Demolition contractors and recycling yards with excavators of 15 to 22 t need a hydraulic sorting grapple. It picks rubble, beams and scrap out of a heap, shakes out the fines and loads trucks. It works all day in dust, rain and frost, is often used to pull and pry, and is looked after by its operator. A specialist attachment maker will sell 150 a year through dealers, who hold the spares and do repairs with ordinary workshop tools. It belongs in the middle of the price range: buyers compare prices, but a week's standstill costs them more than a small saving.

The maker has a general steel fabrication shop with plate cutting, bending, welding, lathes, milling machines up to a gantry mill, and painting. Regular suppliers provide castings, forgings, gears, heat treatment, plating, rubber and hydraulics.

The excavator has a CW30 wedge coupler, 550 mm wide, which needs round seats of 60 mm, 475 mm apart. It offers two two-way oil circuits, connected by G1/2.

| Need | Target or limit |
|---|---|
| Opening between the tips | 1,800 mm |
| Width of the shells | 850 mm |
| Payload | 4 t |
| Closing force at the edges, after friction | at least 40 kN at any opening |
| Closing time on 100 l/min | at most 2 s |
| Rotation | endless, 4.75 kNm at 190 bar, 13.5 rpm on 25 l/min |
| Oil for the grip | 350 bar, up to 120 l/min |
| Standing open | at most 2,200 mm across, 1,650 mm high |
| Mass with coupler part | at most 1,400 kg |
| Full grip caught by one shell only | no damage |
| Burst hose | the load stays held |
| Worn edges | changed on site with hand tools |

**Design reasoning**

**What a caught blade does**

Lifting 4 t is only 39 kN. The hard case is the full grip caught by one shell, since the operator will pry with it. I size for that case and let the payload follow.

Endless rotation at 4.75 kNm rules out a ram for turning, so oil for the grip must pass through a swivel. The stack is then fixed: coupler head, rotator housing, slewing ring, frame, shells.

**Closing two shells together**

One cylinder per shell would let the free shell run ahead. I drive the left shell and tie the right one to it with a diagonal link, from above the left hinge to below the right. The link wants the middle plane. A single cylinder of the same area would need a 127 bore and would want that plane too; beside the link it would twist the shell. So I use two cylinders, 90 bore and 50 rod, 132 either side of the middle. Their base eyes share the right hinge pin, which saves a bracket.

Each pushes 6,362 mm² × 35 MPa = 223 kN. The rod pin sits 200 from the left hinge, with an effective lever of 171 at both ends of the stroke, so the pair gives 76 kNm. The shells swing 62.6° on a stroke of 208. Link arms of 103 and 109 make both swings equal from end to end, but not in step between: the right shell turns 1.20 times as fast as the left when open and 0.81 times when nearly shut. I accept that, because the blades still meet in the middle. The edges close with 76/(0.674 × 2.20) = 51 kN open and 76/(0.807 × 1.81) = 52 kN shut, and with about 51 between. Less a tenth for friction, that is 46 kN.

If only the right blade bites, the link carries everything: 76 kNm / 0.085 m = 890 kN. I won't put a weld in it. The link is one plate of wear steel, 100 thick with a shank 45 high, at 198 MPa, where such steel yields at about 1,000. Across each eye only 37 × 97 is left, so 248 MPa before bending. Its eyes can't grow beyond a radius of 62, since the rod pin passes 3 away.

The extended cylinder is 762 between eyes. Euler's load for a 50 rod is 1,095 kN, nearly five times the push. The barrel, 110 over 90, sees 177 MPa at its bore. A load-holding valve is flanged to each barrel, so no hose lies between the valve and the oil that holds the grip.

The weak spot is the right hinge pin. When the left blade bites alone, each cylinder pushes 223 kN on the pin, 80 from the middle of the nearest frame boss. That is 17.8 kNm, or about 670 MPa in a 65 pin if nothing else supports it. The short levers beside the cylinders do, and the load moves to the boss's inner end. The pin is quenched and tempered 42CrMo4, induction hardened, with a core that yields at about 650. How levers, ears and bosses share the load must be worked out before release, also for the right blade's bite, when the link pulls 445 kN on each short lever, 130 from the middle of the boss. If they relieve the pin too little, it must grow. I want strain gauges on the first one.

**Turning without end**

On a 10° slope, 4 t held half a metre off the axis needs 39 × 0.5 × 0.174 = 3.4 kNm, so 4.75 is a sensible rating. One large motor would put about 24 kN on its pinion, more than the 15 kN of side load that a motor with needle bearings takes. Two motors of 160 cm³ share it at 12 kN each. Pinions of 18 teeth run inside a bought slewing ring of 104, module 4, where rubble can't reach the teeth. At 190 bar the two give 2 × 484 N m × 5.78 × 0.85 = 4,750 N m. Each pinion is 80 across and passes its motor's 82.6 seat, so motor and pinion lift out together.

There is no brake. Trapped oil holds the frame, and crossover relief lets a hard knock turn it. The price is slow creep through motor leakage. Driven backwards at 190 bar, a pinion sees 14.3 kN before friction and 14.3/0.85 = 16.8 with it, over the motor's 15. That stays open: the supplier must allow it for short knocks, or the motors need stronger bearings.

The ring's worst moment comes from the right blade biting alone, nearly shut: 117 kN × 1.12 m = 131 kNm. On the inner ring, 36 M12 screws on a 452 circle take 4 × 131/(36 × 0.452) = 32 kN each, about half their preload in class 12.9. On the outer ring, 18 M16 take 53 kN each, under half of theirs in class 10.9. Deck and housing base are faced after welding, as a thin ring follows a warped seat.

The swivel stands on the axis between the motors, with two oil grooves and three seals. Its rotor turns with the frame. A block under it feeds both cylinders through four hoses that hang in loops of at least 90 radius.

**Shells that live in rubble**

A cast shell would need patterns for only 300 pieces a year and is hard to repair at a dealer's. I weld the shells from 450 HB wear plate: sides of 25, ribs of 15 and a rolled back of 8. The back is slotted while flat, 45 wide, so that fines fall through. Everything hangs on a tube of 140. The levers wrap round that tube, and a rib carries each on to the blade. The other plates are plasma or flame cut. All are welded in jigs, the wear plates preheated; hinge bores are finished in line afterwards, because welding moves them.

The blades are separate, 30 thick, each held by five M20 bolts with the nuts sunk 15 deep in pockets. Pins run in hardened, greased bushes, whose flanges and ends take the side thrust. In the link they bear 56 MPa in a full grip and 102 in a one-sided bite, slightly more once the grease grooves are taken off.

The frame is two 15 plates under a 30 deck, with four turned bosses. The rotator housing is bent from 10 plate. The coupler head is bolted on with sixteen M20, so a damaged one can be replaced. Its cheeks stand 552 apart for the 550 coupler, and their seats are milled.

**Putting it together**

Ring, housing, motors and swivel go onto the frame from above, and the swivel block from below. The cylinders are laid in and their hoses connected before the shells close the space. The left shell arrives with the link already pinned to it; then come its hinge pin, the rod pin, the right shell with its own hinge pin, and the last link pin. The hinge pins have tapered noses that draw the eyes into line. Two frame covers and a housing lid give access later. A plugged hole in the housing base reaches the inner ring's screws one by one as the frame turns.

**Against the brief**

- Opening 1,800 and width 850: met.
- Payload 4 t: the cylinders hold it, as on the closed edges it takes at most 39 × 0.34 = 13 of their 76 kNm. Held by friction alone it needs a coefficient of 39/(2 × 46) = 0.42, otherwise the shells must reach under it. To be load tested.
- Closing force: 46 kN at the weakest opening, met if friction takes no more than a tenth; to be measured.
- Closing time: met; 2.64 l at 100 l/min takes 1.6 s.
- Rotation: endless, met. The torque is just reached if motors, gear, ring and seals together lose no more than 15 %, to be tested. 25 l/min gives 13.5 rpm before leakage, so I expect to miss the speed slightly. Smaller motors or another gear ratio would take from the torque what they add in speed, so I ask the buyer: may it turn slightly slower, or can the excavator give a little more oil, at 5 % leakage 25/0.95 = 26.3 l/min?
- Oil supply: 350 bar fits the valves and seals; the barrels' port holes must still be checked for fatigue. At 120 l/min each valve passes 60 l/min when closing and 87 of its 90 when opening, as the bore side returns more than the rod side takes. The flow is to be tested: the pipes to the swivel have a bore of 11, where 120 l/min runs at 21 m/s and the 174 l/min returned on opening at 30. The pressure loss must be worked out first, and pipes and fittings widened if the excavator can't spare it.
- Size: met, 1,962 across and 1,477 high.
- Mass: the pieces add up to 1,260 kg, which leaves 140 for hoses, oil and weld metal. Met; to be weighed.
- One-sided grip: the link's shank and the ring's screws pass by calculation; the link's eyes, the pins, the shells' welds and, with its supplier, the slewing ring's own rating at 131 kNm are to be worked out, then tested.
- Burst hose: provided for, to be tested.
- Blade change: five bolts a blade, reachable with hand tools; met, though a blade of nearly 40 kg takes two people.
- Coupler: seats as given. The wedge's notch, with its 8° roof, must be checked against the coupler maker's drawing before cutting.
- Weather and upkeep: rods, swivel and slewing ring are sealed, and 14 nipples take grease; work in frost and repair with workshop tools are to be tried.
- Price: not costed.

design.py (build123d, millimetres) builds the pieces and their assembly, and ends with product, the parts list, where each made piece names the folder of its shop programs. Its other words: bodies: what moves as one, the first standing still; joins: how the copies of a body hold; joints: a tree, each at 0 in the pose drawn; stops: copies that meet at the end of a range; loops: pins that close a linkage; couples: gears, screws, belts and cables; cables: drawn only; order: each copy with the way it comes from, and how far; show: about six seconds of the product at work; stands: false if it is held, hung or bolted down; mounted: what a wall, door or bench holds; part_of: the larger machine; digs: goes into the ground; carries: the load of its use; yearly: how many are made in a year; spec: the ratings, loads, sizes and flows of such a product; drives: what moves each axis; tools: tool points with their payload. Part 1 of 3:

FILE: design.py
"""Hydraulic sorting grapple, 850 wide and 1800 open, with an endless rotator and a coupler head."""

import math

from build123d import *
from build123d.topology import SkipClean


# Main sizes. Heights are measured from the plane of the two hinges.
OPENING, WIDTH = 1800, 850
HINGE_X, HINGE_Z = 340, 675
GRIP_BAR = 350
LEAD_IN = 1
PRESS = 0.09  # a bush is so much larger than its seat
PLAY = 0.2  # a pin is so much smaller than its bushes; pressing them in takes 0.07 of it
SQUEEZE = 1.3  # a seal is so much tighter than its groove and what it runs on
SEAL_PLAY = 0.4  # and so much narrower than its groove
WELD_GAP = 0.5  # a cut-out's radius is so much larger than the boss or tube that is welded into it, which lies against one side
CLEARANCE = {8: 9, 10: 11, 12: 13.5, 16: 17.5, 20: 22}
CAP_HEAD, SOCKET, SUNK_HEAD = {8: 13, 10: 16, 12: 18, 16: 24}, {6: 5, 8: 6, 10: 8, 12: 10, 16: 14, 20: 17}, 2.24  # a countersunk head is 2.24 d across
TAP_DRILL = {6: 5, 8: 6.8, 10: 8.5, 12: 10.2, 16: 14, 20: 17.5}
FIXTURE_HOLE = 6.6  # holds a lever, a cheek or the deck for milling and in the welding jig
PORT_D, PORT_PITCH, PORT_DRILL, PORT_THREAD, PORT_DEPTH = 20.955, 1.814, 19, 15, 19  # G1/2 to ISO 228
NIPPLE_STEM, NIPPLE_OUT, ELBOW_OUT, OIL_WAY = 14, 24, 38, 14
GREASE_D, GREASE_PITCH, GREASE_DRILL, GREASE_THREAD = 10, 1, 9, 9  # M10 x 1 to DIN 71412

# Shell, about its hinge: x outward, y up
HUB = Vector(0, 0)
NOSE, NOSE_R = Vector(158, 95), 84
CROWN_R, FLANK_R, RUN_OUT = 386, 700, 10
THROAT_R, THROAT_START, THROAT_END = 452, -96, -7
SIDE_T, RIB_T, RIB_PITCH, RIB_R, RIB_FOOT = 25, 15, 164, 474, 180
RIB_GAP = 0.1  # fit-up room between the ribs and the rolled back
TUBE_D, TUBE_WALL, VENT_D = 140, 14, 6
BACK_T = 8
SLOT_W, SLOT_PAIR = 45, 68
CROWN_SLOTS, FLANK_SLOTS = ((76, 60), (45, 24)), ((10, -5),)  # angles of the slots' ends
BLADE_TILT, BLADE_W, BLADE_T, BLADE_LAND, BLADE_BEVEL, BLADE_HEEL = 14, 220, 30, 6, 30, 12
CARRIER_FROM, CARRIER_TO, CARRIER_T, CARRIER_LAND = 75, 225, 20, 8
BLADE_BOLTS, BLADE_BOLT_AT, BLADE_BOLT_L, NUT_POCKET_D, NUT_POCKET = 5, 155, 55, 48, 15
EAR_T, HUB_R, EAR_SADDLE, TOE_UPPER, TOE_LOWER = 40, 62, (140, 288), 12, 20
WRAP_R = 95  # the levers reach round the tube as far as the back

PIN_D, LINK_PIN_D, BUSH_WALL = 65, 75, 5
END_PLAY, SIDE_PLAY, EYE_PLAY, LINK_PLAY = 0.3, 2, 3, 1.5  # under a hinge pin's cap; beside an ear, a base eye and the link, to suit welded spans
THRUST_D, THRUST_T, BUSH_PROUD = 95, 4, 2  # the flanges and ends of the bushes take the side thrust
CAP_D, CAP_T, CAP_SCREW, CAP_THREAD, CAP_DRILL, CAP_EDGE = 96, 16, 16, 30, 38, 3
FLAG_R, FLAG_TAIL, FLAG_TAIL_R, FLAG_T, FLAG_PITCH, FLAG_THREAD, FLAG_DRILL = 29, 68, 15, 8, 28, 20, 25  # the tail's screw hole lies outside the lip of the link's seal
UPPER_FLAG, LOWER_FLAG = 20, 45  # the flags point to the unloaded side of their bores
HINGE_PIN_EDGE, HINGE_PIN_TAPER = 3, 10  # the nose draws eyes and levers into line; it is ground on, as the pin is longer than the lathe
LOCK_SCREW, LOCK_L, DIMPLE_D, DIMPLE = 12, 25, 12.5, 4
HUB_LOCK_ANGLE = 200
LONG_LEVER, LONG_ANGLE, LONG_SADDLE, EYE_R = 200, 136, 122, 54
SHORT_LEVER, SHORT_ANGLE, LINK_ANGLE, LINK_EYE_R, SHORT_KNEE, KNEE_R = 109, -54, 137, 60, Vector(128, -40), 60
LINK_H, LINK_T, LINK_BLEND, LINK_SPOT_D, LINK_SPOT, LINK_GREASE = 45, 100, 200, 128, 1.5, 35
LINK_R, LINK_FLATS = 62, 122  # the link's own eyes, as large as the rod pin lets them be; across them, for the vises
LINK_BUSH_L, LINK_FLANGE_D, LINK_FLANGE_T = 58, 100, 12
GROOVE_W, GROOVE_DEPTH, BUSH_HOLE = 6, 1.5, 5
LONG_FIXTURE, SHORT_FIXTURE = ((40, 95), (115, 5)), ((40, 62), (115, 0))

# Frame
FACE_Y, FACE_T = 250, 15
FACE_TOP_X, FACE_FOOT_X, FACE_EDGE_R, FACE_EDGE_END = 333, 364, 380, 31
BOSS_D, BOSS_TO, BOSS_GREASE = 140, 260, -10
DECK_W, DECK_L, DECK_Z, DECK_T, DECK_HOLE = 690, 530, 260, 30, 100
DECK_FIXTURE = [(x, y) for x in (-310, 310) for y in (-200, 200)]
BELLY_T, BELLY_L, BELLY_PEAK, BELLY_KNEE, BELLY_END, BELLY_RADII = 10, 516, -153, (250, -183), (372, -186), (25, 1500)
WINDOW_W, WINDOW_H, WINDOW_Z = 462, 122, 138
COVER_TOP_W, COVER_FOOT_W, COVER_Z, COVER_H, COVER_T, COVER_R = 522, 454, 28, 208, 5, 8
COVER_SCREWS = [(side * x, z) for x, z in ((244, 217), (217, 48)) for side in (-1, 0, 1)]
PLUG_AT, PLUG_HOLE, PLUG_D = (288, 98), 40, 54
SHOULDER_T, SHOULDER_SLOPE, SHOULDER_X, SHOULDER_FROM, SHOULDER_Z, SHOULDER_R, ROOF_L = 10, 24, 502, 310, 180, 22, 156
FLAP_T, FLAP_W, FLAP_FROM, FLAP_BEND, FLAP_TAIL, FLAP_DROOP, FLAP_R = 6, 440, 120, 175, 85, 5, 30
STRIP_W, STRIP_T, STRIP_AT, FLAP_SCREWS, FLAP_PITCH = 30, 8, 138, 4, 130
STOP_T, STOP_Y, STOP_TOP, STOP_H = 40, 212, -84, 90
STOP_GAP = 3  # the blocks take knocks only: blades or pistons end the stroke first
FORK_W, FORK_H, FORK_T, FORK_PLAY = 60, 35, 20, 1.5
COLLAR_H, V_RING_H, V_RING_PRESS = 48, 14, 0.5

# Cylinders, along their axis from the base eye
BORE, ROD_D, BARREL_D, FIT = 90, 50, 110, 0.1
EYE_T, EYE_NECK, EYE_NECK_W, EYE_GREASE, SPIGOT_D, SPIGOT_L, WELD_ROOT_D = 50, 60, 70, 220, 12, 6, 15
BASE_FLANGE, BARREL_FROM, BASE_FLOOR, BARREL_TO = 79, 88, 104, 458
GLAND_THREAD, THREAD_PITCH, BARREL_THREAD_L, RELIEF = 95, 2, 34, 5
BARREL_RAMP, WELD_BEVEL, GLAND_LOCK_AT, GLAND_BORE = 4, 9, 442, ROD_D + 0.4
GLAND_FROM, GLAND_NOSE_D, GLAND_NOSE_L, GLAND_RING_AT, GLAND_THREAD_AT, GLAND_FLANGE = 386, 78, 14, 18, 40, 12
GUIDE_D, GUIDE_L = 56, 40
ROD_SEAL_AT, ROD_SEAL_D, ROD_SEAL_W = 52, 60, 8  # ISO 5597
WIPER_DEPTH, WIPER_W, WIPER_RELIEF, WIPER_LAND, WIPER_LIP = 4, 5, 2.5, 3, 2  # ISO 6195 A: the lip stands out through a relief in the land
PISTON_SEAL_D, PISTON_SEAL_W = 74.5, 6.3  # ISO 7425-1
GUIDE_RING_T, GUIDE_RING_W, GUIDE_RING_PITCH, GUIDE_RING_PLAY = 2.5, 9.7, 26, 0.08  # ISO 10766
GUIDE_BORE = ROD_D + FIT  # pressing closes it by 0.08, and the rod's chrome takes 0.04
SPANNER_D, SPANNER_R, SPANNER_DEPTH = 8, 43, 7
PISTON_D, PISTON_L, PISTON_NOSE_D, PISTON_NOSE_L, PISTON_HEX, PISTON_HEX_L = 89.6, 70, 62, 26, 55, 22  # the hexagon takes 1000 N m
PISTON_LOCK_AT, PISTON_LOCK_L, DOG_D, DOG_L, DOG_HOLE = 12, 12, 5.5, 4, 5.6  # ISO 4028
ROD_THREAD, ROD_THREAD_L, ROD_LAND_D, ROD_LAND_L, ROD_END, ROD_RING_AT = 36, 39, 38, 22, 4, 8
RING_4, RING_3, BACK_UP_W = (3.2, 6.3), (2.4, 4.1), 1.5  # depth and width of the grooves for O-ring cords 4, with its back-up ring, and 3
BASE_PORT, HEAD_PORT, BARREL_PORT_D = 124, 393, 10
PAD_FROM, PAD_L, PAD_W, PAD_TOP, PAD_SCREWS = 104, 50, 75, 67, [(y, z) for y in (-28, 28) for z in (9, 41)]
PAD_THREAD, PAD_DRILL, PAD_POCKET, PAD_RING_D = 12, 14, 22, 30  # the pad is also welded round the floor of its pocket, so oil lifts it with 13 kN only
BLOCK_D, BLOCK_H, BLOCK_ROOT_D, BLOCK_SPIGOT_D, BLOCK_SPIGOT_L = 36, 28, 18, 14, 5
VALVE_W, VALVE_L, VALVE_H, VALVE_PORT_H, VALVE_PORT_AT, VALVE_SUNK, PIPE_H = 76, 84, 62, 111, (25, 63), 7, 81

# Rotator
RING_D, RACE_D, RING_H, RING_STEP, BALL_D = 580, 500, 60, 10, 20
RING_SEAT, RING_SEAT_BORE = 3, 400  # deck and base are faced so deep after welding, flat to 0.15; the steps centre the rings
OUTER_SCREWS, OUTER_PCD, INNER_SCREWS, INNER_PCD, DOWEL_D, DOWEL_L = 18, 550, 36, 452, 10, 40
RING_SUNK, RING_TIP, RING_GREASE_ANGLE, RING_GREASE_Z = 8, 0.9, -80, 48  # depth of the counterbores; height of the ring's teeth in modules
MODULE, RING_TEETH, PINION_TEETH, BACKLASH, ROOT_R, MOTOR_ANGLE = 4, 104, 18, 0.25, 1.9, -45  # the pinion passes the motor's seat
PINION_LIFT, PINION_W, PINION_H, PINION_HUB_D, PINION_RECESS_D, PINION_RECESS = 4, 40, 58, 60, 46, 8
SHAFT_D, KEY_W, KEY_H, KEY_L, KEY_FLOOR, KEYWAY_TO = 32, 10, 8, 45, 11, 19.3  # DIN 6885
MOTOR_PILOT, MOTOR_PCD, MOTOR_FLANGE, MOTOR_FLANGE_T = 82.55, 106.4, 100, 16  # SAE A four-bolt face
MOTOR_D, MOTOR_H, MOTOR_NOSE, MOTOR_PAD, MOTOR_PADS, MOTOR_SEAT, SHAFT_L = 86, 148, 16, 46, (-90, 0), 82.6, 49.5
BASE_D, BASE_T = 586, 25
GEAR_GREASE = (-213, 0)  # a nipple over the ring's teeth
SCREW_ACCESS = (INNER_PCD / 2, 0)  # a plugged hole, under which the inner ring's screws are turned one by one to be checked
WALL_T, WALL_H, WALL_R, WALL_X, WALL_Y, WALL_CORNER = 10, 152, 25, 197, 210, 47
HATCH_W, HATCH_H, HATCH_R, HATCH_Z = 180, 80, 20, 75
LID_W, LID_FROM, LID_TO, LID_CHAMFER, LID_SCREW = 268, 22, 128, 36, (112, 82)
GUSSET_W, GUSSET_H, GUSSET_TOE = 48, 70, 10
INLET_W, INLET_H, INLET_L, INLET_X, INLET_PITCH, INLET_ROWS, INLET_IN, INLET_GAP = 100, 70, 45, 45, 54, (40, 76), 5, 0.5
FLANGE_W, FLANGE_L, FLANGE_T, SLIT_W = 516, 540, 25, 5
HEAD_BOLT_X, HEAD_BOLT_Y = (-234, -115, 0, 115, 234), (-246, -123, 0, 123, 246)

# Swivel, from the top of the housing base
SWIVEL_D, SWIVEL_H, SWIVEL_SPIGOT_D, SWIVEL_SPIGOT_L, SWIVEL_PCD, SWIVEL_ANGLE, SWIVEL_SPOT = 130, 126, 84, 25, 104, 50, 62
ROTOR_D, ROTOR_FOOT, ROTOR_TOP, ROTOR_WAY, ROTOR_WAY_X, ROTOR_SCREW_Y = 70, -120, 128, 18, 17, 23
OIL_GROOVES, OIL_GROOVE_W, OIL_GROOVE_D = (32, 72), 16, 80
SWIVEL_BORE, SWIVEL_SEALS, SWIVEL_SEAL_D, SWIVEL_SEAL_W = 70.2, (12, 52, 92), 81, 4.2  # ISO 7425-2
SWIVEL_GUIDE_AT, SWIVEL_GUIDE_W = -12, 15  # the rotor's lower bearing, ISO 10766
ROTOR_DOWEL_D, ROTOR_DOWEL_L, ROTOR_DOWEL_PCD, ROTOR_DOWEL_ANGLE = 8, 20, 56, 52  # they pass the seals' drag to the block
JOURNAL_D, BEARING_D, BEARING_W, BEARING_Z, ROTOR_STEP_D, ROTOR_STEP_L = 50, 80, 16, 106, 58, 4  # ball bearing 6010
JOURNAL_PRESS = 0.015  # m5
WEEP_D, WEEP_Z = 4, 101  # lets out what passes the top seal, so that no pressure builds under the cover
CIRCLIP_D, CIRCLIP_W = 47, 2.15  # DIN 471
SWIVEL_COVER_T, SWIVEL_RECESS, SWIVEL_SPOT_D, ROTOR_THREAD, ROTOR_DRILL = 10, 4, 34, 24, 30
MANIFOLD_W, MANIFOLD_H, MANIFOLD_SEAT, MANIFOLD_PORT_X, MANIFOLD_PORT_Z = 90, 55, 3, 24, 22
MANIFOLD_WAY, ROTOR_RING_D, FACE_RING_DEPTH = 16, 26, 2.3

# Coupler head, for a CW30 wedge coupler
HEAD_W, HEAD_T, CHEEK_X, CHEEK_T = 690, 20, 276, 50  # 552 between the cheeks for a coupler of 550
SEAT_PITCH, SEAT_D, SEAT_Y, SEAT_Z = 475, 60, -215, 160  # CW30 hook seats
HOOK_R, HOOK_MOUTH, CHEEK_FOOT, HORN_FROM, HORN_TO, HORN_Z, SCOOP_Z, TAIL = 76, 62, 260, 50, 215, 235, 95, 22
HOOK_BACK = 30  # the hook's back is so much deeper than its top
SCOOP_RADII = (60, 50, 25, 40, 20)
WEDGE_AT, WEDGE_R, WEDGE_TAPER = Vector(235, 62), 18, 8  # an open notch, under whose sloping roof the coupler's wedge draws the rear seat tight
CROSS_Y, CROSS_T, CROSS_H, CROSS_HOLE, CROSS_HOLE_Z = 35, 20, 127, 55, 76
LOOP_D, LOOP_SEAT, LOOP_R, LOOP_OUT, LOOP_IN, LOOP_SPAN, LOOP_AT = 12, 12.1, 18, 35, 15, 100, (-235, 162)
CHEEK_FIXTURE = ((-215, 45), (0, 45), (180, 45))

# Hoses. The four supply hoses lie stowed round the slewing ring: (radius, angle, height) along each.
SUPPLY_HOSE, QUICK_COUPLER = 22, ((27, 0, 55), (35, 55, 110), (26, 110, 140))  # ferrule, sleeve and nose: diameter, from, to
ROTATION_HOSE, GRIP_HOSE, FEED_PIPE, PIPE_D = 16, 18, 16, 12
GRIP_HOSE_R, FERRULE_L = 90, 50  # least radius of a hose to a cylinder, and its rigid end
PIPE_R, PIPE_CORNERS = 36, ((PIPE_H, 0, 255), (40, 68, 275), (-70, 68, 300), (-121, 0, 325))  # round the inner side of a barrel
GUARD_BORE, GUARD_CORE, GUARD_D, GUARD_PITCH, GUARD_TURN_W = SUPPLY_HOSE, 24, 26, 13, 9  # as stretched over its hose
GUARDS = {"long": ((0, 150, 306), 480, -61, -129), "short": ((0, 0, 334), 320, 256, 310)}  # spiral guards on the two front hoses: centre, radius, angles of the ends
STOWED = [
    [(358, 104, 442), (350, 128, 420), (338, 155, 394), (337, 185, 375), (336, 215, 365), (326, 240, 365), (319, 259, 365)],
    [(350, 103, 384), (328, 126, 346), (308, 152, 310), *[(305, angle, 303) for angle in range(185, 330, 35)], (309, 360, 305), (318, 385, 310)],
    [(385, 62, 460), (366, 38, 450), (362, 8, 396), (374, -17, 334), "long", (392, -185, 310), (365, -210, 312)],
    [(368, 93, 410), (372, 120, 390), (366, 150, 366), (362, 180, 344), (342, 215, 335), "short", (320, 330, 332)],
]


def polar(radius, angle):
    return Vector(radius, 0).rotate(Axis.Z, angle)


def heading(way):
    return math.degrees(math.atan2(way.Y, way.X))


def meet(a, ra, b, rb):
    """Where two circles cross, left of the line from a to b."""
    d = (b - a).length
    return a + polar(ra, heading(b - a) + math.degrees(math.acos((ra * ra + d * d - rb * rb) / (2 * ra * d))))


def tangent(a, ra, b, rb):
    """The ends of the line that touches two circles, right of the line from a to b."""
    angle = heading(b - a) - math.degrees(math.acos((ra - rb) / (b - a).length))
    return a + polar(ra, angle), b + polar(rb, angle)


def tan(angle):
    return math.tan(math.radians(angle))


def spigot(z, way, neck):
    """The profile of the stub that locates an eye, from its tip over the shoulder at z to the end of the weld's cone, which is filled to the neck's whole section."""
    d, tip = SPIGOT_D - FIT, z + way * SPIGOT_L
    return [(d - 2 * LEAD_IN, tip), (d, tip - way * LEAD_IN), (d, z), (WELD_ROOT_D, z), (neck, z - way * (neck - WELD_ROOT_D) / 2)]


def timing_arm(lower_eye, angle, swing):
    """How far from its hinge the link's upper pin lies at that angle, if both shells are to swing alike."""
    spans = [Vector(2 * HINGE_X, 0) + lower_eye.rotate(Axis.Z, -turn) for turn in (0, swing)]
    reach = [span.dot(polar(1, 180 - angle + turn)) for span, turn in zip(spans, (0, swing))]
    return (spans[0].length ** 2 - spans[1].length ** 2) / (2 * (reach[0] - reach[1]))


def facing(at, way):
    """A place whose z axis points along way."""
    return Plane(origin=at, z_dir=way).location


def radial(radius, angle, z, centre=HUB):
    return facing(centre + polar(radius, angle) + Vector(0, 0, z), polar(1, angle))


def spaced(count, pitch):
    return [(k - (count - 1) / 2) * pitch for k in range(count)]


def around(count, pcd, start=0):
    return [polar(pcd / 2, start + 360 * k / count) for k in range(count)]


def on_blade(up, out):
    """A place on the shell, measured from the cutting edge."""
    return TIP + polar(up, 90 - BLADE_TILT) + polar(out, -BLADE_TILT)


def on_roof(along, under):
    """A place on a shoulder, measured from the upper edge of its roof."""
    return ROOF_TOP + polar(along, -SHOULDER_SLOPE) + polar(under, -90 - SHOULDER_SLOPE)


# Sizes that follow from those above
TIP = Vector(OPENING / 2 - HINGE_X, -HINGE_Z - polar(BLADE_LAND, -BLADE_TILT).Y)
SWING = heading(TIP) + math.degrees(math.acos(-HINGE_X / TIP.length))  # until the blades meet
TUBE_R, INNER_W = TUBE_D / 2, WIDTH - 2 * SIDE_T
BACK_INSET = NOSE_R - TUBE_R - BACK_T
FLANK = on_blade(CARRIER_TO, BACK_INSET - FLANK_R)
CROWN = meet(NOSE, CROWN_R - NOSE_R, FLANK, math.hypot(FLANK_R - CROWN_R, RUN_OUT))
CROWN_START = heading(NOSE - CROWN)
CROWN_END = heading(CROWN - FLANK) - math.degrees(math.atan(RUN_OUT / (FLANK_R - CROWN_R)))
THROAT = NOSE + polar(NOSE_R + THROAT_R, THROAT_START)
RIB_CROWN_R, RIB_FLANK_R = (r - BACK_INSET - BACK_T - RIB_GAP for r in (CROWN_R, FLANK_R))
SLOT_COLUMNS = [bay + side for bay in spaced(BLADE_BOLTS, RIB_PITCH) for side in spaced(2, SLOT_PAIR)]
EAR_Y = BOSS_TO + THRUST_T + SIDE_PLAY
LINK_SEAT_Y = LINK_T / 2 - LINK_SPOT
LEVER_Y = LINK_SEAT_Y + LINK_FLANGE_T + LINK_PLAY
LINK_GROOVE = (LINK_BUSH_L - LINK_FLANGE_T) / 2
LINK_BUSH_Y = LINK_SEAT_Y + LINK_FLANGE_T - LINK_BUSH_L
EYE_BUSH_L = EYE_T + 2 * BUSH_PROUD
CYLINDER_Y = LEVER_Y + EAR_T + EYE_PLAY + EYE_BUSH_L / 2
BOSS_FROM = CYLINDER_Y + EYE_BUSH_L / 2 + EYE_PLAY + BUSH_PROUD
BOSS_L = BOSS_TO - BOSS_FROM
FRAME_BUSH_L, FRAME_GROOVE = BUSH_PROUD + BOSS_L + THRUST_T, BUSH_PROUD + BOSS_L / 2
HINGE_PIN_L, ROD_PIN_L = 2 * (EAR_Y + EAR_T + END_PLAY), 2 * (CYLINDER_Y + EYE_BUSH_L / 2 + SIDE_PLAY)
LINK_PIN_L = 2 * (LEVER_Y + EAR_T)
FLAG_HOLES = [*[(x, 0) for x in spaced(2, FLAG_PITCH)], (FLAG_TAIL, 0)]
BUSH_D, LINK_BUSH_D = PIN_D + 2 * BUSH_WALL, LINK_PIN_D + 2 * BUSH_WALL
ROD_EYE, LOWER_EYE = polar(LONG_LEVER, LONG_ANGLE), polar(SHORT_LEVER, SHORT_ANGLE)
UPPER_EYE = polar(timing_arm(LOWER_EYE, LINK_ANGLE, SWING), LINK_ANGLE)
ROD_PIN, UPPER_PIN = (Vector(-HINGE_X - eye.X, eye.Y) for eye in (ROD_EYE, UPPER_EYE))
LOWER_PIN = Vector(HINGE_X, 0) + LOWER_EYE
LINK_L = (LOWER_PIN - UPPER_PIN).length
LINK_EYES = [(HUB, 180 + LINK_GREASE), (Vector(LINK_L, 0), LINK_GREASE)]  # with the angle of their nipples, where the eye bends least
LINK_NIPPLES = [radial(LINK_R, angle, LINK_T / 2 + z, at) for at, angle in LINK_EYES for z in spaced(2, 2 * (LINK_BUSH_Y + LINK_GROOVE))]
CYLINDER_L, CYLINDER_L_SHUT = ((polar(LONG_LEVER, angle) + Vector(2 * HINGE_X, 0)).length for angle in (LONG_ANGLE, LONG_ANGLE - SWING))
STROKE = math.floor(100 * (CYLINDER_L_SHUT - CYLINDER_L)) / 100
CYLINDER_ANGLE = heading(ROD_PIN - Vector(HINGE_X, 0))
ROD_L = CYLINDER_L - EYE_NECK - BASE_FLOOR - ROD_END
GLAND_L = BARREL_TO - GLAND_FROM
GLAND_TOP = GLAND_L + GLAND_FLANGE
WIPER_AT = GLAND_TOP - WIPER_LAND - WIPER_W
PISTON_SEAL_AT = (PISTON_NOSE_L + PISTON_L) / 2
GUIDE_RINGS = [PISTON_SEAL_AT + z - GUIDE_RING_W / 2 for z in spaced(2, GUIDE_RING_PITCH)]
DOG_DEPTH = (ROD_THREAD - PISTON_HEX) / 2 + PISTON_LOCK_L + 0.5
STOP_W = HINGE_X + NOSE.rotate(Axis.Z, -SWING).X - TUBE_R - FACE_FOOT_X - STOP_GAP
DECK_TOP = DECK_Z + DECK_T
ROOF_TOP = Vector(DECK_W / 2, DECK_TOP) + polar(SHOULDER_T * tan(SHOULDER_SLOPE), -SHOULDER_SLOPE)
ROOF_W = 2 * (FACE_Y - FACE_T - SHOULDER_T)
RING_Z = DECK_TOP - RING_SEAT
BASE_UNDER = RING_Z + RING_H - RING_SEAT
BASE_TOP = BASE_UNDER + BASE_T
FLANGE_Z = BASE_TOP + WALL_H
HEAD_TOP = FLANGE_Z + FLANGE_T + HEAD_T
MOTORS = around(2, MODULE * (RING_TEETH - PINION_TEETH), MOTOR_ANGLE)
MOTOR_SCREWS = around(4, MOTOR_PCD, 45)
SWIVEL_SCREWS = around(4, SWIVEL_PCD, SWIVEL_ANGLE + 45)
RING_SCREWS, RING_DOWELS, DECK_SCREWS = around(OUTER_SCREWS, OUTER_PCD, 90), around(2, OUTER_PCD), around(INNER_SCREWS, INNER_PCD)
HEAD_BOLTS = [(x, y) for x in HEAD_BOLT_X for y in HEAD_BOLT_Y if abs(x) == HEAD_BOLT_X[-1] or abs(y) == HEAD_BOLT_Y[-1]]
SEATS = [Vector(SEAT_Y, SEAT_Z), Vector(SEAT_Y + SEAT_PITCH, SEAT_Z)]
LOOP_HOLES = [(LOOP_AT[0], LOOP_AT[1] + z) for z in spaced(2, LOOP_SPAN)]
INLET_PORTS = [(x, y) for x in spaced(2, INLET_PITCH) for y in spaced(2, INLET_ROWS[1] - INLET_ROWS[0])]
BELLY_LINE = [Vector(-BELLY_END[0], BELLY_END[1]), Vector(-BELLY_KNEE[0], BELLY_KNEE[1]), Vector(0, BELLY_PEAK), Vector(BELLY_KNEE), Vector(BELLY_END)]
BELLY_BENDS = (BELLY_RADII[1], BELLY_RADII[0], BELLY_RADII[1])
WALL_LINE = [Vector(x, y) for x, y in ((WALL_X, 0), (WALL_X, WALL_Y - WALL_CORNER), (WALL_X - WALL_CORNER, WALL_Y))]
WALL_LINE = [*(Vector(p.X, -p.Y) for p in WALL_LINE), *(-p for p in reversed(WALL_LINE))]
FLAP_LINE = [on_roof(FLAP_FROM, SHOULDER_T), on_roof(FLAP_BEND, SHOULDER_T), on_roof(FLAP_BEND, SHOULDER_T) + polar(FLAP_TAIL, -FLAP_DROOP)]
BARREL_RELIEF = BARREL_TO - BARREL_THREAD_L - RELIEF
PISTON_LAND = PISTON_L - ROD_LAND_L - 1
ROD_SHOULDER = PISTON_L - ROD_END
WALL_FACE = Plane.XZ.offset(WALL_Y - WALL_T)
INLET_Z = sum(INLET_ROWS) / 2
LID_SCREWS = [(x, LID_SCREW[1]) for x in spaced(2, 2 * LID_SCREW[0])]
PINION_D = MODULE * (PINION_TEETH + 2)
COVER_SPIGOT = SWIVEL_H - BEARING_Z - BEARING_W
ROTOR_WAYS = list(zip(spaced(2, 2 * ROTOR_WAY_X), OIL_GROOVES))
ROTOR_DOWELS, ROTOR_DOWEL_DEPTH = around(2, ROTOR_DOWEL_PCD, ROTOR_DOWEL_ANGLE), ROTOR_DOWEL_L / 2 + 1
SWIVEL_WIPER_AT = WIPER_LAND - SWIVEL_SPIGOT_L
MANIFOLD_FACE = MANIFOLD_H - MANIFOLD_SEAT
MANIFOLD_PORTS = [((x, side * MANIFOLD_W / 2, MANIFOLD_PORT_Z), (0, side, 0)) for side in (-1, 1) for x in spaced(2, 2 * MANIFOLD_PORT_X)]
LOCK_TOP = (PIN_D - PLAY) / 2 - DIMPLE - (DIMPLE_D - LOCK_SCREW + 1.2) / 2 / tan(59) + LOCK_L
SHAFT_SHOULDER = DECK_TOP + PINION_LIFT + PINION_H - BASE_TOP
KEY_AT = (KEY_FLOOR, 0, SHAFT_SHOULDER - SHAFT_L / 2)
VALVE_SCREWS = [facing((PAD_TOP + VALVE_H, y, PAD_FROM + z), (1, 0, 0)) for y, z in PAD_SCREWS]
VALVE_SIDES = {side: [facing((VALVE_PORT_H, side * VALVE_W / 2, PAD_FROM + z), (0, side, 0)) for z in VALVE_PORT_AT] for side in (-1, 1)}
VALVE_OUTLET = Pos(PIPE_H, 0, PAD_FROM + VALVE_L)
VALVE_PORTS = [*VALVE_SIDES[-1], *VALVE_SIDES[1], VALVE_OUTLET]
MOTOR_PORTS = [radial(MOTOR_PAD, angle, z) for angle in MOTOR_PADS for z in reversed(INLET_ROWS)]
UPWARD, DOWNWARD = (Align.CENTER, Align.CENTER, Align.MIN), (Align.CENTER, Align.CENTER, Align.MAX)

# Turned profiles, as (diameter, z)
BASE_CAP_EYE_SIDE = [*spigot(EYE_NECK, -1, ROD_D), (ROD_D, BASE_FLANGE), (BARREL_D, BASE_FLANGE)]
BASE_CAP_OIL_SIDE = [(BORE - FIT - 2 * LEAD_IN, BASE_FLOOR), (BORE - FIT, BASE_FLOOR - LEAD_IN), (BORE - FIT, BARREL_FROM), (BARREL_D, BARREL_FROM)]
GLAND_OUTSIDE = [(GLAND_NOSE_D, 0), (GLAND_NOSE_D, GLAND_NOSE_L), (BORE - FIT - 2 * LEAD_IN, GLAND_NOSE_L), (BORE - FIT, GLAND_NOSE_L + LEAD_IN), (BORE - FIT, GLAND_THREAD_AT), (GLAND_THREAD - 3, GLAND_THREAD_AT), (GLAND_THREAD, GLAND_THREAD_AT + 1.5), (GLAND_THREAD, GLAND_L), (BARREL_D, GLAND_L)]
GLAND_INSIDE = [(GUIDE_D + LEAD_IN, 0), (GUIDE_D, LEAD_IN / 2), (GUIDE_D, GUIDE_L), (GLAND_BORE, GUIDE_L), (GLAND_BORE, GLAND_TOP)]
PISTON_OUTSIDE = [(PISTON_NOSE_D - 2 * LEAD_IN, 0), (PISTON_NOSE_D, LEAD_IN), (PISTON_NOSE_D, PISTON_NOSE_L), (PISTON_D - 2 * LEAD_IN, PISTON_NOSE_L), (PISTON_D, PISTON_NOSE_L + LEAD_IN), (PISTON_D, PISTON_L - LEAD_IN), (PISTON_D - 2 * LEAD_IN, PISTON_L)]
BLOCK_OUTSIDE = [(BLOCK_SPIGOT_D - FIT - LEAD_IN, -BLOCK_SPIGOT_L), (BLOCK_SPIGOT_D - FIT, LEAD_IN / 2 - BLOCK_SPIGOT_L), (BLOCK_SPIGOT_D - FIT, 0), (BLOCK_ROOT_D, 0), (BLOCK_D, (BLOCK_D - BLOCK_ROOT_D) / 2), (BLOCK_D, BLOCK_H)]
ROD_PISTON_END = [(ROD_THREAD - 3, 0), (ROD_THREAD, 1.5), (ROD_THREAD, ROD_SHOULDER - ROD_LAND_L), (ROD_LAND_D - FIT / 2, ROD_SHOULDER - ROD_LAND_L + 2 * LEAD_IN), (ROD_LAND_D - FIT / 2, ROD_SHOULDER), (ROD_D - FIT - 2 * LEAD_IN, ROD_SHOULDER), (ROD_D - FIT, ROD_SHOULDER + 3 * LEAD_IN)]


# Sketches and tools that several pieces share


def drawn(*stations):
    """A closed outline. A station is a point, or (point, radius) for an arc that ends there: a positive radius turns clockwise."""
    with BuildSketch() as sketch:
        with BuildLine():
            at = stations[-1] if isinstance(stations[-1], Vector) else stations[-1][0]
            for station in stations:
                to, radius = (station, 0) if isinstance(station, Vector) else station
                RadiusArc(at, to, radius) if radius else Line(at, to)
                at = to
        make_face()
    return sketch.sketch


def turned(*points):
    """The half section of a round piece, from (diameter, z) points."""
    with BuildSketch(Plane.XZ) as sketch:
        Polygon(*[(d / 2, z) for d, z in points], align=None)
    return sketch.sketch


def sleeve(bore, d, length, edge=LEAD_IN):
    """The half section of a ring with all four edges broken."""
    return turned((bore + 2 * edge, 0), (d - 2 * edge, 0), (d, edge), (d, length - edge), (d - 2 * edge, length), (bore + 2 * edge, length), (bore, length - edge), (bore, edge))


def band(d0, d1, z, width):
    """The half section of a groove or a plain ring."""
    return turned((d0, z), (d1, z), (d1, z + width), (d0, z + width))


def bent_line(line, radii, thickness, under=0):
    """The stations of one face of a bent strip, which lies right of the line; under: how far that face is from the line."""
    ways = [heading(b - a) for a, b in zip(line, line[1:])]
    out = [line[0] + polar(under, ways[0] - 90)]
    for corner, before, after, inside in zip(line[1:], ways, ways[1:], radii):
        turn = (after - before + 180) % 360 - 180
        radius = inside if turn > 0 else -inside - thickness
        start = corner - polar(radius * tan(turn / 2), before)
        centre = start + polar(radius, before + 90)
        out += [centre + polar(radius + under, before - 90), (centre + polar(radius + under, after - 90), -radius - under)]
    return [*out, line[-1] + polar(under, ways[-1] - 90)]


def bent_strip(line, radii, thickness):
    """The section of a bent strip, right of the line, with these inside radii."""
    far = [(s, 0) if isinstance(s, Vector) else s for s in bent_line(line, radii, thickness, thickness)]
    back = [(a[0], -b[1]) for a, b in zip(far, [*far[1:], (None, 0)])]
    return drawn(*bent_line(line, radii, thickness), *reversed(back))


def drilled(*steps, flat=False):
    """The room of a hole from z = 0 downward: (diameter, depth) for each step, ending in the drill's point."""
    points, top = [(0, 0)], 0
    for d, depth in steps:
        points += [(d, -top), (d, -depth)]
        top = depth
    with BuildPart() as room:
        revolve(turned(*points, (0, -top - (0 if flat else steps[-1][0] / 2 / tan(59)))), Axis.Z)
    return room.part


def bored(d, thickness):
    """The room of a bore through a plate, with a lead-in at the top."""
    with BuildPart() as room:
        revolve(turned((0, 0), (d, 0), (d, thickness - LEAD_IN), (d + 2 * LEAD_IN, thickness), (0, thickness)), Axis.Z)
    return room.part


def port(way, depth):
    return drilled((PORT_D, PORT_THREAD), (PORT_DRILL, PORT_DEPTH), (way, depth))


def gear_outline(teeth, tip_r, root_r, backlash, root_fillet=0):
    """Involute teeth of 20 degrees, the first on +x."""
    base_r = MODULE * teeth / 2 * math.cos(math.radians(20))
    involute = lambda r: math.degrees(math.sqrt(r * r / base_r**2 - 1) - math.acos(base_r / r))
    half = lambda r: math.degrees((math.pi * MODULE / 2 - backlash) / (MODULE * teeth)) + involute(MODULE * teeth / 2) - involute(max(r, base_r))
    low = max(root_r, base_r)
    radii = [low + (tip_r - low) * (k / 5) ** 1.5 for k in range(6)]
    with BuildSketch() as sketch:
        with BuildLine():
            for at in (360 * k / teeth for k in range(teeth)):
                for side in (-1, 1):
                    Spline(*[polar(r, at + side * half(r)) for r in radii])
                    if low > root_r:
                        Line(polar(root_r, at + side * half(low)), polar(low, at + side * half(low)))
                CenterArc((0, 0), tip_r, at - half(tip_r), 2 * half(tip_r))
                CenterArc((0, 0), root_r, at + half(low), 360 / teeth - 2 * half(low))
        make_face()
        if root_fillet:
            fillet([v for v in sketch.vertices() if math.hypot(v.X, v.Y) < root_r + FIT], root_fillet)
    return sketch.sketch


# Shells


def make_shell_side():
    outline = drawn(
        (CROWN + polar(CROWN_R, CROWN_START), NOSE_R),
        (CROWN + polar(CROWN_R, CROWN_END), CROWN_R),
        FLANK + polar(FLANK_R, CROWN_END),
        (on_blade(CARRIER_TO, BACK_INSET), FLANK_R),
        on_blade(CARRIER_TO, 0),
        on_blade(CARRIER_FROM, 0),
        on_blade(CARRIER_FROM, -2 * CARRIER_LAND),
        THROAT + polar(THROAT_R, THROAT_END),
        (NOSE + polar(NOSE_R, THROAT_START), -THROAT_R),
    )
    with BuildPart() as side:
        extrude(outline, SIDE_T, dir=(0, 0, 1))
    return side.part


def rib(seat_r):
    """A rib whose head sits on a round of that radius about the shell tube."""
    heel = meet(NOSE, seat_r + TOE_UPPER, CROWN, RIB_CROWN_R)
    outline = drawn(
        heel,
        (CROWN + polar(RIB_CROWN_R, CROWN_END), RIB_CROWN_R),
        FLANK + polar(RIB_FLANK_R, CROWN_END),
        (on_blade(CARRIER_TO, -BACK_T - RIB_GAP), RIB_FLANK_R),
        on_blade(CARRIER_TO, -CARRIER_T),
        on_blade(RIB_FOOT, -CARRIER_T),
        THROAT + polar(RIB_R, heading(on_blade(RIB_FOOT, -CARRIER_T) - THROAT)),
        (meet(NOSE, seat_r, THROAT, RIB_R), -RIB_R),
        (NOSE + polar(seat_r, heading(heel - NOSE)), -seat_r),
    )
    with BuildPart() as plate:
        extrude(outline, RIB_T, dir=(0, 0, 1))
    return plate.part


def make_shell_rib():
    return rib(TUBE_R)


def make_lever_rib():
    return rib(WRAP_R)  # it carries a lever on down to the blade


def slot_room(centre, radius, start, end):
    """One slot of the rolled back, about z = 0."""
    near, far = radius - 2 * BACK_T, radius + BACK_T
    with BuildPart() as room:
        extrude(drawn(centre + polar(near, start), centre + polar(far, start), (centre + polar(far, end), far), centre + polar(near, end)), SLOT_W / 2, both=True)
        for angle, side in ((start, 1), (end, -1)):
            with BuildSketch(Plane(centre + polar(near, angle), x_dir=polar(side, angle + 90), z_dir=polar(1, angle))):
                Circle(SLOT_W / 2)
                Rectangle(SLOT_W, SLOT_W, align=(Align.MIN, Align.CENTER), mode=Mode.INTERSECT)
            extrude(amount=far - near)
    return room.part


def make_shell_back():
    crown_r, flank_r = CROWN_R - BACK_INSET, FLANK_R - BACK_INSET
    section = drawn(
        CROWN + polar(crown_r, CROWN_START),
        (CROWN + polar(crown_r, CROWN_END), crown_r),
        FLANK + polar(flank_r, CROWN_END),
        (on_blade(CARRIER_TO, 0), flank_r),
        on_blade(CARRIER_TO, -BACK_T),
        (FLANK + polar(flank_r - BACK_T, CROWN_END), BACK_T - flank_r),
        CROWN + polar(crown_r - BACK_T, CROWN_END),
        (CROWN + polar(crown_r - BACK_T, CROWN_START), BACK_T - crown_r),
    )
    rows = [slot_room(CROWN, crown_r, *row) for row in CROWN_SLOTS] + [slot_room(FLANK, flank_r, *row) for row in FLANK_SLOTS]
    lanes = [-INNER_W / 2, *[z + side for z in SLOT_COLUMNS for side in spaced(2, SLOT_W)], INNER_W / 2]
    with SkipClean(), BuildPart() as back:  # bars and slotted lanes, side by side
        for start, end in zip(lanes, lanes[1:]):
            extrude(Pos(0, 0, start) * section, end - start, dir=(0, 0, 1))
        with Locations(*[(0, 0, z) for z in SLOT_COLUMNS]):
            add(rows, mode=Mode.SUBTRACT)
    return back.part


def make_shell_tube():
    with BuildPart() as tube:
        revolve(band(TUBE_D - 2 * TUBE_WALL, TUBE_D, -INNER_W / 2, INNER_W), Axis.Z)
        with Locations(radial(TUBE_R, -90, 0)):
            Hole(VENT_D / 2, 2 * TUBE_WALL)  # lets the air out while the sides are welded on
    return tube.part


def saddle(start):
    """The stations of an ear from its lower toe, round the shell tube, to its upper toe."""
    end = EAR_SADDLE[1]
    return [NOSE + polar(TUBE_R + TOE_LOWER, end), NOSE + polar(TUBE_R, end), (NOSE + polar(TUBE_R, start), TUBE_R), NOSE + polar(TUBE_R + TOE_UPPER, start)]


def make_ear():
    seat = saddle(EAR_SADDLE[0])
    outline = drawn(*seat, tangent(seat[-1], 0, HUB, HUB_R)[1], (tangent(HUB, HUB_R, seat[0], 0)[0], -HUB_R))
    with BuildPart() as ear:
        extrude(outline, EAR_T, dir=(0, 0, 1))
        add(bored(PIN_D, EAR_T), mode=Mode.SUBTRACT)
        with Locations(radial(HUB_R, HUB_LOCK_ANGLE, EAR_T / 2)):
            Hole(LOCK_SCREW / 2, HUB_R - PIN_D / 4)  # lock screw
    return ear.part


def wrap(start):
    """The stations of a lever from its lower flank, round the shell tube up to the back, and inside again to its upper toe."""
    centre, seat_r = NOSE + polar(WELD_GAP, heading(NOSE)), TUBE_R + WELD_GAP
    corner, heel = (meet(NOSE, r, CROWN, RIB_CROWN_R) for r in (WRAP_R, TUBE_R + TOE_UPPER))
    seat = [centre + polar(seat_r, angle) for angle in (heading(heel - NOSE), EAR_SADDLE[1], start)]
    return [(corner, -WRAP_R), (heel, -RIB_CROWN_R), seat[0], (seat[1], seat_r), (seat[2], seat_r), NOSE + polar(TUBE_R + TOE_UPPER, start)]


def make_long_lever():
    seat = wrap(LONG_SADDLE)
    eye_end, link_start = tangent(ROD_EYE, EYE_R, UPPER_EYE, LINK_EYE_R)
    link_end, hub_start = tangent(UPPER_EYE, LINK_EYE_R, HUB, HUB_R)
    hub_end, wrap_start = tangent(HUB, HUB_R, NOSE, WRAP_R)
    outline = drawn(*seat, tangent(seat[-1], 0, ROD_EYE, EYE_R)[1], (eye_end, -EYE_R), link_start, (link_end, -LINK_EYE_R), hub_start, (hub_end, -HUB_R), wrap_start)
    with BuildPart() as lever:
        extrude(outline, EAR_T, dir=(0, 0, 1))
        for at, d in ((HUB, PIN_D), (ROD_EYE, PIN_D), (UPPER_EYE, LINK_PIN_D)):
            with Locations(at):
                add(bored(d, EAR_T), mode=Mode.SUBTRACT)
        with Locations(radial(EYE_R, LONG_ANGLE, EAR_T / 2, ROD_EYE)):
            Hole(LOCK_SCREW / 2, EYE_R - PIN_D / 4)
        with Locations(*LONG_FIXTURE):
            Hole(FIXTURE_HOLE / 2)
        with Locations(UPPER_EYE + polar(FLAG_TAIL, UPPER_FLAG)):
            Hole(12 / 2)
    return lever.part


def make_short_lever():
    seat = wrap(EAR_SADDLE[0])
    hub_end, eye_start = tangent(HUB, HUB_R, LOWER_EYE, LINK_EYE_R)
    eye_end, wrap_start = tangent(LOWER_EYE, LINK_EYE_R, SHORT_KNEE, 0)[0], tangent(SHORT_KNEE, 0, NOSE, WRAP_R)[1]
    knee = bent_line([eye_end, SHORT_KNEE, wrap_start], [KNEE_R], 0)[1:]
    outline = drawn(*seat, tangent(seat[-1], 0, HUB, HUB_R)[1], (hub_end, -HUB_R), eye_start, (eye_end, -LINK_EYE_R), *knee)
    with BuildPart() as lever:
        extrude(outline, EAR_T, dir=(0, 0, 1))
        for at, d in ((HUB, PIN_D), (LOWER_EYE, LINK_PIN_D)):
            with Locations(at):
                add(bored(d, EAR_T), mode=Mode.SUBTRACT)
        with Locations(*SHORT_FIXTURE):
            Hole(FIXTURE_HOLE / 2)
        with Locations(LOWER_EYE + polar(FLAG_TAIL, LOWER_FLAG)):
            Hole(12 / 2)  # for the link pin's flag
    return lever.part


def make_blade_carrier():
    bevel = (CARRIER_T - CARRIER_LAND) / tan(BLADE_BEVEL)
    with BuildPart() as carrier:
        with BuildSketch(Plane.YZ):
            Polygon((CARRIER_FROM, 0), (CARRIER_TO, 0), (CARRIER_TO, CARRIER_T), (CARRIER_FROM + bevel, CARRIER_T), (CARRIER_FROM, CARRIER_LAND), align=None)
        extrude(amount=INNER_W / 2, both=True)
        with Locations(*[(x, BLADE_BOLT_AT, CARRIER_T) for x in spaced(BLADE_BOLTS, RIB_PITCH)]):
            CounterSinkHole(CLEARANCE[20] / 2, SUNK_HEAD * 20 / 2, counter_sink_angle=90)
    return carrier.part


def make_blade():
    bevel, heel = (BLADE_T - BLADE_LAND) / tan(BLADE_BEVEL), BLADE_HEEL / tan(BLADE_BEVEL)
    with BuildPart() as blade:
        with BuildSketch(Plane.YZ):
            Polygon((0, 0), (BLADE_W, 0), (BLADE_W, BLADE_T - BLADE_HEEL), (BLADE_W - heel, BLADE_T), (bevel, BLADE_T), (0, BLADE_LAND), align=None)
        extrude(amount=WIDTH / 2, both=True)
        with Locations(*[(x, BLADE_BOLT_AT, BLADE_T) for x in spaced(BLADE_BOLTS, RIB_PITCH)]):
            CounterBoreHole(CLEARANCE[20] / 2, NUT_POCKET_D / 2, NUT_POCKET)  # shields the nuts' flats from wear
    return blade.part


# Pins, bushes and link


def pin(d, length, screw, dimples=(), edge=2 * LEAD_IN, taper=2 * LEAD_IN):
    """A hardened pin about its middle, tapped at both ends, with dimples for lock screws toward +x."""
    d, end = d - PLAY, length / 2
    with BuildPart() as piece:
        revolve(turned((0, -end), (d - 2 * edge, -end), (d, taper - end), (d, end - taper), (d - 2 * edge, end), (0, end)), Axis.Z)
        with Locations(facing((0, 0, end), (0, 0, 1)), facing((0, 0, -end), (0, 0, -1))):
            add(drilled((screw, CAP_THREAD), (TAP_DRILL[screw], CAP_DRILL)), mode=Mode.SUBTRACT)
        for z in dimples:
            with Locations(radial(d / 2, 0, z)):
                add(drilled((DIMPLE_D, DIMPLE)), mode=Mode.SUBTRACT)
    return piece.part


def make_hinge_pin():
    return pin(PIN_D, HINGE_PIN_L, CAP_SCREW, spaced(2, 2 * EAR_Y + EAR_T), HINGE_PIN_EDGE, HINGE_PIN_TAPER)


def make_rod_pin():
    return pin(PIN_D, ROD_PIN_L, CAP_SCREW, spaced(2, 2 * LEVER_Y + EAR_T))


def make_link_pin():
    with BuildPart() as piece:
        Cylinder((LINK_PIN_D - PLAY) / 2, LINK_PIN_L)
        chamfer(piece.edges().filter_by(GeomType.CIRCLE), 2 * LEAD_IN)
        with Locations(*[(x, y, LINK_PIN_L / 2) for x, y in FLAG_HOLES[:2]]):
            add(drilled((12, FLAG_THREAD), (TAP_DRILL[12], FLAG_DRILL)), mode=Mode.SUBTRACT)
    return piece.part


def make_pin_flag():
    """Screwed to a link pin and to its lever, it keeps the pin from turning and from walking out."""
    tail = Vector(FLAG_TAIL, 0)
    lower, upper = tangent(HUB, FLAG_R, tail, FLAG_TAIL_R), tangent(tail, FLAG_TAIL_R, HUB, FLAG_R)
    with BuildPart() as flag:
        extrude(drawn(lower[1], (upper[0], -FLAG_TAIL_R), upper[1], (polar(FLAG_R, 180), -FLAG_R), (lower[0], -FLAG_R)), FLAG_T, dir=(0, 0, 1))
        with Locations(*FLAG_HOLES):
            Hole(CLEARANCE[12] / 2)
    return flag.part


def cap(d, thickness, screw, edge):
    with BuildPart() as piece:
        Cylinder(d / 2, thickness, align=UPWARD)
        chamfer(piece.edges().filter_by(GeomType.CIRCLE).sort_by(Axis.Z)[-1], edge)
        with Locations((0, 0, thickness)):
            CounterSinkHole(CLEARANCE[screw] / 2, SUNK_HEAD * screw / 2, counter_sink_angle=90)
    return piece.part


def make_pin_cap():
    return cap(CAP_D, CAP_T, CAP_SCREW, CAP_EDGE)


def greased_bush(bore, length, groove_at, flange_d=0, flange_t=0):
    """A hardened bush, with its flange at the top; grease passes from the outer groove through two holes to the inner one."""
    seat, groove = bore + 2 * BUSH_WALL, groove_at - GROOVE_W / 2
    with BuildPart() as bush:
        revolve(sleeve(bore, seat + PRESS, length), Axis.Z)
        if flange_d:
            revolve(turned((seat - BUSH_WALL, length - flange_t), (flange_d, length - flange_t), (flange_d, length - LEAD_IN), (flange_d - 2 * LEAD_IN, length), (seat - BUSH_WALL, length)), Axis.Z)
        revolve(band(seat - 2 * GROOVE_DEPTH, 2 * seat, groove, GROOVE_W), Axis.Z, mode=Mode.SUBTRACT)
        revolve(band(bore / 2, bore + 2 * GROOVE_DEPTH, groove, GROOVE_W), Axis.Z, mode=Mode.SUBTRACT)
        with Locations(radial(0, 0, groove_at)):
            Hole(BUSH_HOLE / 2)
    return bush.part


def make_frame_bush():
    return greased_bush(PIN_D, FRAME_BUSH_L, FRAME_GROOVE, THRUST_D, THRUST_T)


def make_eye_bush():
    return greased_bush(PIN_D, EYE_BUSH_L, EYE_BUSH_L / 2)


def make_link_bush():
    return greased_bush(LINK_PIN_D, LINK_BUSH_L, LINK_GROOVE, LINK_FLANGE_D, LINK_FLANGE_T)  # bears 60 MPa in a full grip, 110 if one blade bites alone


def grease_hole(wall):
    return drilled((GREASE_D, GREASE_THREAD), (GREASE_DRILL, wall + GREASE_DRILL / 2))

def link_outline():
    with BuildSketch() as outline:
        Rectangle(LINK_L, LINK_H, align=(Align.MIN, Align.CENTER))
        with Locations(*[at for at, angle in LINK_EYES]):
            Circle(LINK_R)
        fillet([v for v in outline.vertices() if abs(abs(v.Y) - LINK_H / 2) < FIT], LINK_BLEND)
        Rectangle(4 * LINK_L, LINK_FLATS, mode=Mode.INTERSECT)
    return outline.sketch


def make_link_web():
    """The link: shank and eyes are one plate, without a weld. It pulls up to 490 kN in a full grip, and 890 if only the right blade bites."""
    top = LINK_T - LINK_SPOT
    seat = [(LINK_SPOT_D, LINK_T), (LINK_SPOT_D, top), (LINK_BUSH_D + 2 * LEAD_IN, top), (LINK_BUSH_D, top - LEAD_IN)]
    room = turned((0, LINK_T), *seat, *[(d, LINK_T - z) for d, z in reversed(seat)], (0, 0))
    with BuildPart() as link:
        extrude(link_outline(), LINK_T)
        for at, angle in LINK_EYES:
            revolve(Pos(at) * room, Axis(at, (0, 0, 1)), mode=Mode.SUBTRACT)
        with Locations(*LINK_NIPPLES):
            add(grease_hole(LINK_R - LINK_BUSH_D / 2), mode=Mode.SUBTRACT)
    return link.part


# Frame


def make_frame_face():
    hinges = [Vector(x, 0) for x in spaced(2, 2 * HINGE_X)]
    horn = hinges[1] + polar(BOSS_D / 2, FACE_EDGE_END)
    mirrored = Vector(-horn.X, horn.Y)
    with BuildPart() as face:
        with BuildSketch():
            add(drawn((Vector(-FACE_TOP_X, DECK_Z), FACE_EDGE_R), Vector(FACE_TOP_X, DECK_Z), (horn, FACE_EDGE_R), Vector(FACE_FOOT_X, 0), Vector(FACE_FOOT_X, -DECK_Z), Vector(-FACE_FOOT_X, -DECK_Z), Vector(-FACE_FOOT_X, 0), mirrored))
            add(drawn(*bent_line(BELLY_LINE, BELLY_BENDS, BELLY_T), Vector(BELLY_END[0], -DECK_TOP), Vector(-BELLY_END[0], -DECK_TOP)), mode=Mode.SUBTRACT)
            with Locations(*[at + Vector(0, WELD_GAP) for at in hinges]):
                Circle(BOSS_D / 2 + WELD_GAP, mode=Mode.SUBTRACT)
            with Locations((0, WINDOW_Z)):
                SlotOverall(WINDOW_W, WINDOW_H, mode=Mode.SUBTRACT)
            with Locations(*[(x, PLUG_AT[1]) for x in spaced(2, 2 * PLUG_AT[0])]):
                Circle(PLUG_HOLE / 2, mode=Mode.SUBTRACT)
        extrude(amount=FACE_T, dir=(0, 0, 1))
        with Locations(*COVER_SCREWS):
            Hole(12 / 2)
    return face.part


def make_frame_cover():
    with BuildPart() as cover:
        with BuildSketch() as outline:
            Polygon((-COVER_FOOT_W / 2, COVER_Z), (COVER_FOOT_W / 2, COVER_Z), (COVER_TOP_W / 2, COVER_Z + COVER_H), (-COVER_TOP_W / 2, COVER_Z + COVER_H), align=None)
            fillet(outline.vertices(), COVER_R)
        extrude(amount=COVER_T)
        with Locations(*COVER_SCREWS):
            Hole(CLEARANCE[12] / 2)
    return cover.part


def make_hinge_boss():
    with BuildPart() as boss:
        Cylinder(BOSS_D / 2, BOSS_L, align=UPWARD)
        add(bored(BUSH_D, BOSS_L), mode=Mode.SUBTRACT)
        with Locations(radial(BOSS_D / 2, 0, BOSS_L / 2)):
            add(grease_hole((BOSS_D - BUSH_D) / 2), mode=Mode.SUBTRACT)
    return boss.part


def make_deck():
    with BuildPart() as deck:
        Box(DECK_W, DECK_L, DECK_T, align=UPWARD)
        Hole(DECK_HOLE / 2)  # for the swivel's rotor
        revolve(band(RING_SEAT_BORE, RACE_D, DECK_T - RING_SEAT, RING_SEAT), Axis.Z, mode=Mode.SUBTRACT)
        with Locations(*DECK_SCREWS):
            Hole(12 / 2)  # for the slewing ring
        with Locations(*DECK_FIXTURE):
            Hole(FIXTURE_HOLE / 2)
    return deck.part


def make_collar():
    with BuildPart() as collar:
        revolve(band(TUBE_D - 2 * TUBE_WALL, TUBE_D, 0, COLLAR_H), Axis.Z)
    return collar.part


def make_belly():
    with BuildPart() as belly:
        extrude(bent_strip(BELLY_LINE, BELLY_BENDS, BELLY_T), BELLY_L / 2, both=True)
    return belly.part


def make_shoulder_side():
    corner = Vector(SHOULDER_X, DECK_TOP - (SHOULDER_X - DECK_W / 2) * tan(SHOULDER_SLOPE))
    with BuildPart() as side:
        with BuildSketch() as outline:
            Polygon((SHOULDER_FROM, SHOULDER_Z), (SHOULDER_X, SHOULDER_Z), corner, (DECK_W / 2, DECK_TOP), (DECK_W / 2, DECK_Z), (SHOULDER_FROM, DECK_Z), align=None)
            fillet(outline.vertices().sort_by_distance(corner)[0], SHOULDER_R)
        extrude(amount=SHOULDER_T)
    return side.part


def make_shoulder_roof():
    with BuildPart() as roof:
        Box(ROOF_L, ROOF_W, SHOULDER_T, align=(Align.MIN, Align.CENTER, Align.MIN))
        with Locations(*[(STRIP_AT, y, SHOULDER_T) for y in spaced(FLAP_SCREWS, FLAP_PITCH)]):
            CounterSinkHole(CLEARANCE[8] / 2, SUNK_HEAD * 8 / 2, counter_sink_angle=90)
    return roof.part


def make_dirt_flap():
    with BuildPart() as flap:
        extrude(bent_strip(FLAP_LINE, [FLAP_R], FLAP_T), FLAP_W / 2, both=True)
        with Locations(*[facing(on_roof(STRIP_AT, SHOULDER_T) + Vector(0, 0, z), polar(1, 90 - SHOULDER_SLOPE)) for z in spaced(FLAP_SCREWS, FLAP_PITCH)]):
            Hole(CLEARANCE[8] / 2, FLAP_T)
    return flap.part


def make_flap_strip():
    with BuildPart() as strip:
        Box(STRIP_W, FLAP_W, STRIP_T, align=UPWARD)
        with Locations(*[(0, y) for y in spaced(FLAP_SCREWS, FLAP_PITCH)]):
            Hole(8 / 2)
    return strip.part


def make_stop():
    with BuildPart() as stop:
        with BuildSketch() as outline:
            Rectangle(STOP_W, STOP_H, align=(Align.MIN, Align.MAX))
            fillet(outline.vertices().group_by(Axis.X)[-1], 5)
        extrude(amount=STOP_T)
    return stop.part


def make_fork_lug():
    with BuildPart() as lug:
        Box(FORK_T, FORK_W, FORK_H, align=UPWARD)
    return lug.part


# Cylinders


def make_cylinder_eye():
    corner = Vector(EYE_NECK, EYE_NECK_W / 2)
    start = tangent(corner, 0, HUB, EYE_R)[1]
    with BuildPart() as eye:
        extrude(drawn(Vector(corner.X, -corner.Y), corner, start, (polar(EYE_R, 180), -EYE_R), (Vector(start.X, -start.Y), -EYE_R)), EYE_T, dir=(0, 0, 1))
        add(bored(BUSH_D, EYE_T), mode=Mode.SUBTRACT)
        with Locations(radial(EYE_NECK, 0, EYE_T / 2)):
            add(drilled((SPIGOT_D, SPIGOT_L + 1), flat=True), mode=Mode.SUBTRACT)
        with Locations(radial(EYE_R, EYE_GREASE, EYE_T / 2)):
            add(grease_hole(EYE_R - BUSH_D / 2), mode=Mode.SUBTRACT)
    return eye.part


def make_base_cap():
    with BuildPart() as piece:
        revolve(turned((0, EYE_NECK - SPIGOT_L), *BASE_CAP_EYE_SIDE, *reversed(BASE_CAP_OIL_SIDE), (0, BASE_FLOOR)), Axis.Z)
    return piece.part


def make_barrel():
    minor = GLAND_THREAD - THREAD_PITCH
    with BuildPart() as barrel:
        revolve(turned((BORE, BARREL_FROM), (BARREL_D - 2 * WELD_BEVEL, BARREL_FROM), (BARREL_D, BARREL_FROM + WELD_BEVEL), (BARREL_D, BARREL_TO), (GLAND_THREAD, BARREL_TO), (GLAND_THREAD, BARREL_RELIEF), (minor, BARREL_RELIEF), (BORE, BARREL_RELIEF - BARREL_RAMP)), Axis.Z)
        revolve(band(BORE, GLAND_THREAD + 1, BARREL_RELIEF, RELIEF), Axis.Z, mode=Mode.SUBTRACT)
        with Locations(radial(BARREL_D / 2, 0, BASE_PORT)):
            Hole(BARREL_PORT_D / 2, BARREL_D / 4)
        with Locations(radial(BARREL_D / 2, 180, HEAD_PORT)):
            Hole(BLOCK_SPIGOT_D / 2, BARREL_D / 4)
        with Locations(radial(BARREL_D / 2, 90, GLAND_LOCK_AT)):
            Hole(6 / 2, BARREL_D / 4)
    return barrel.part
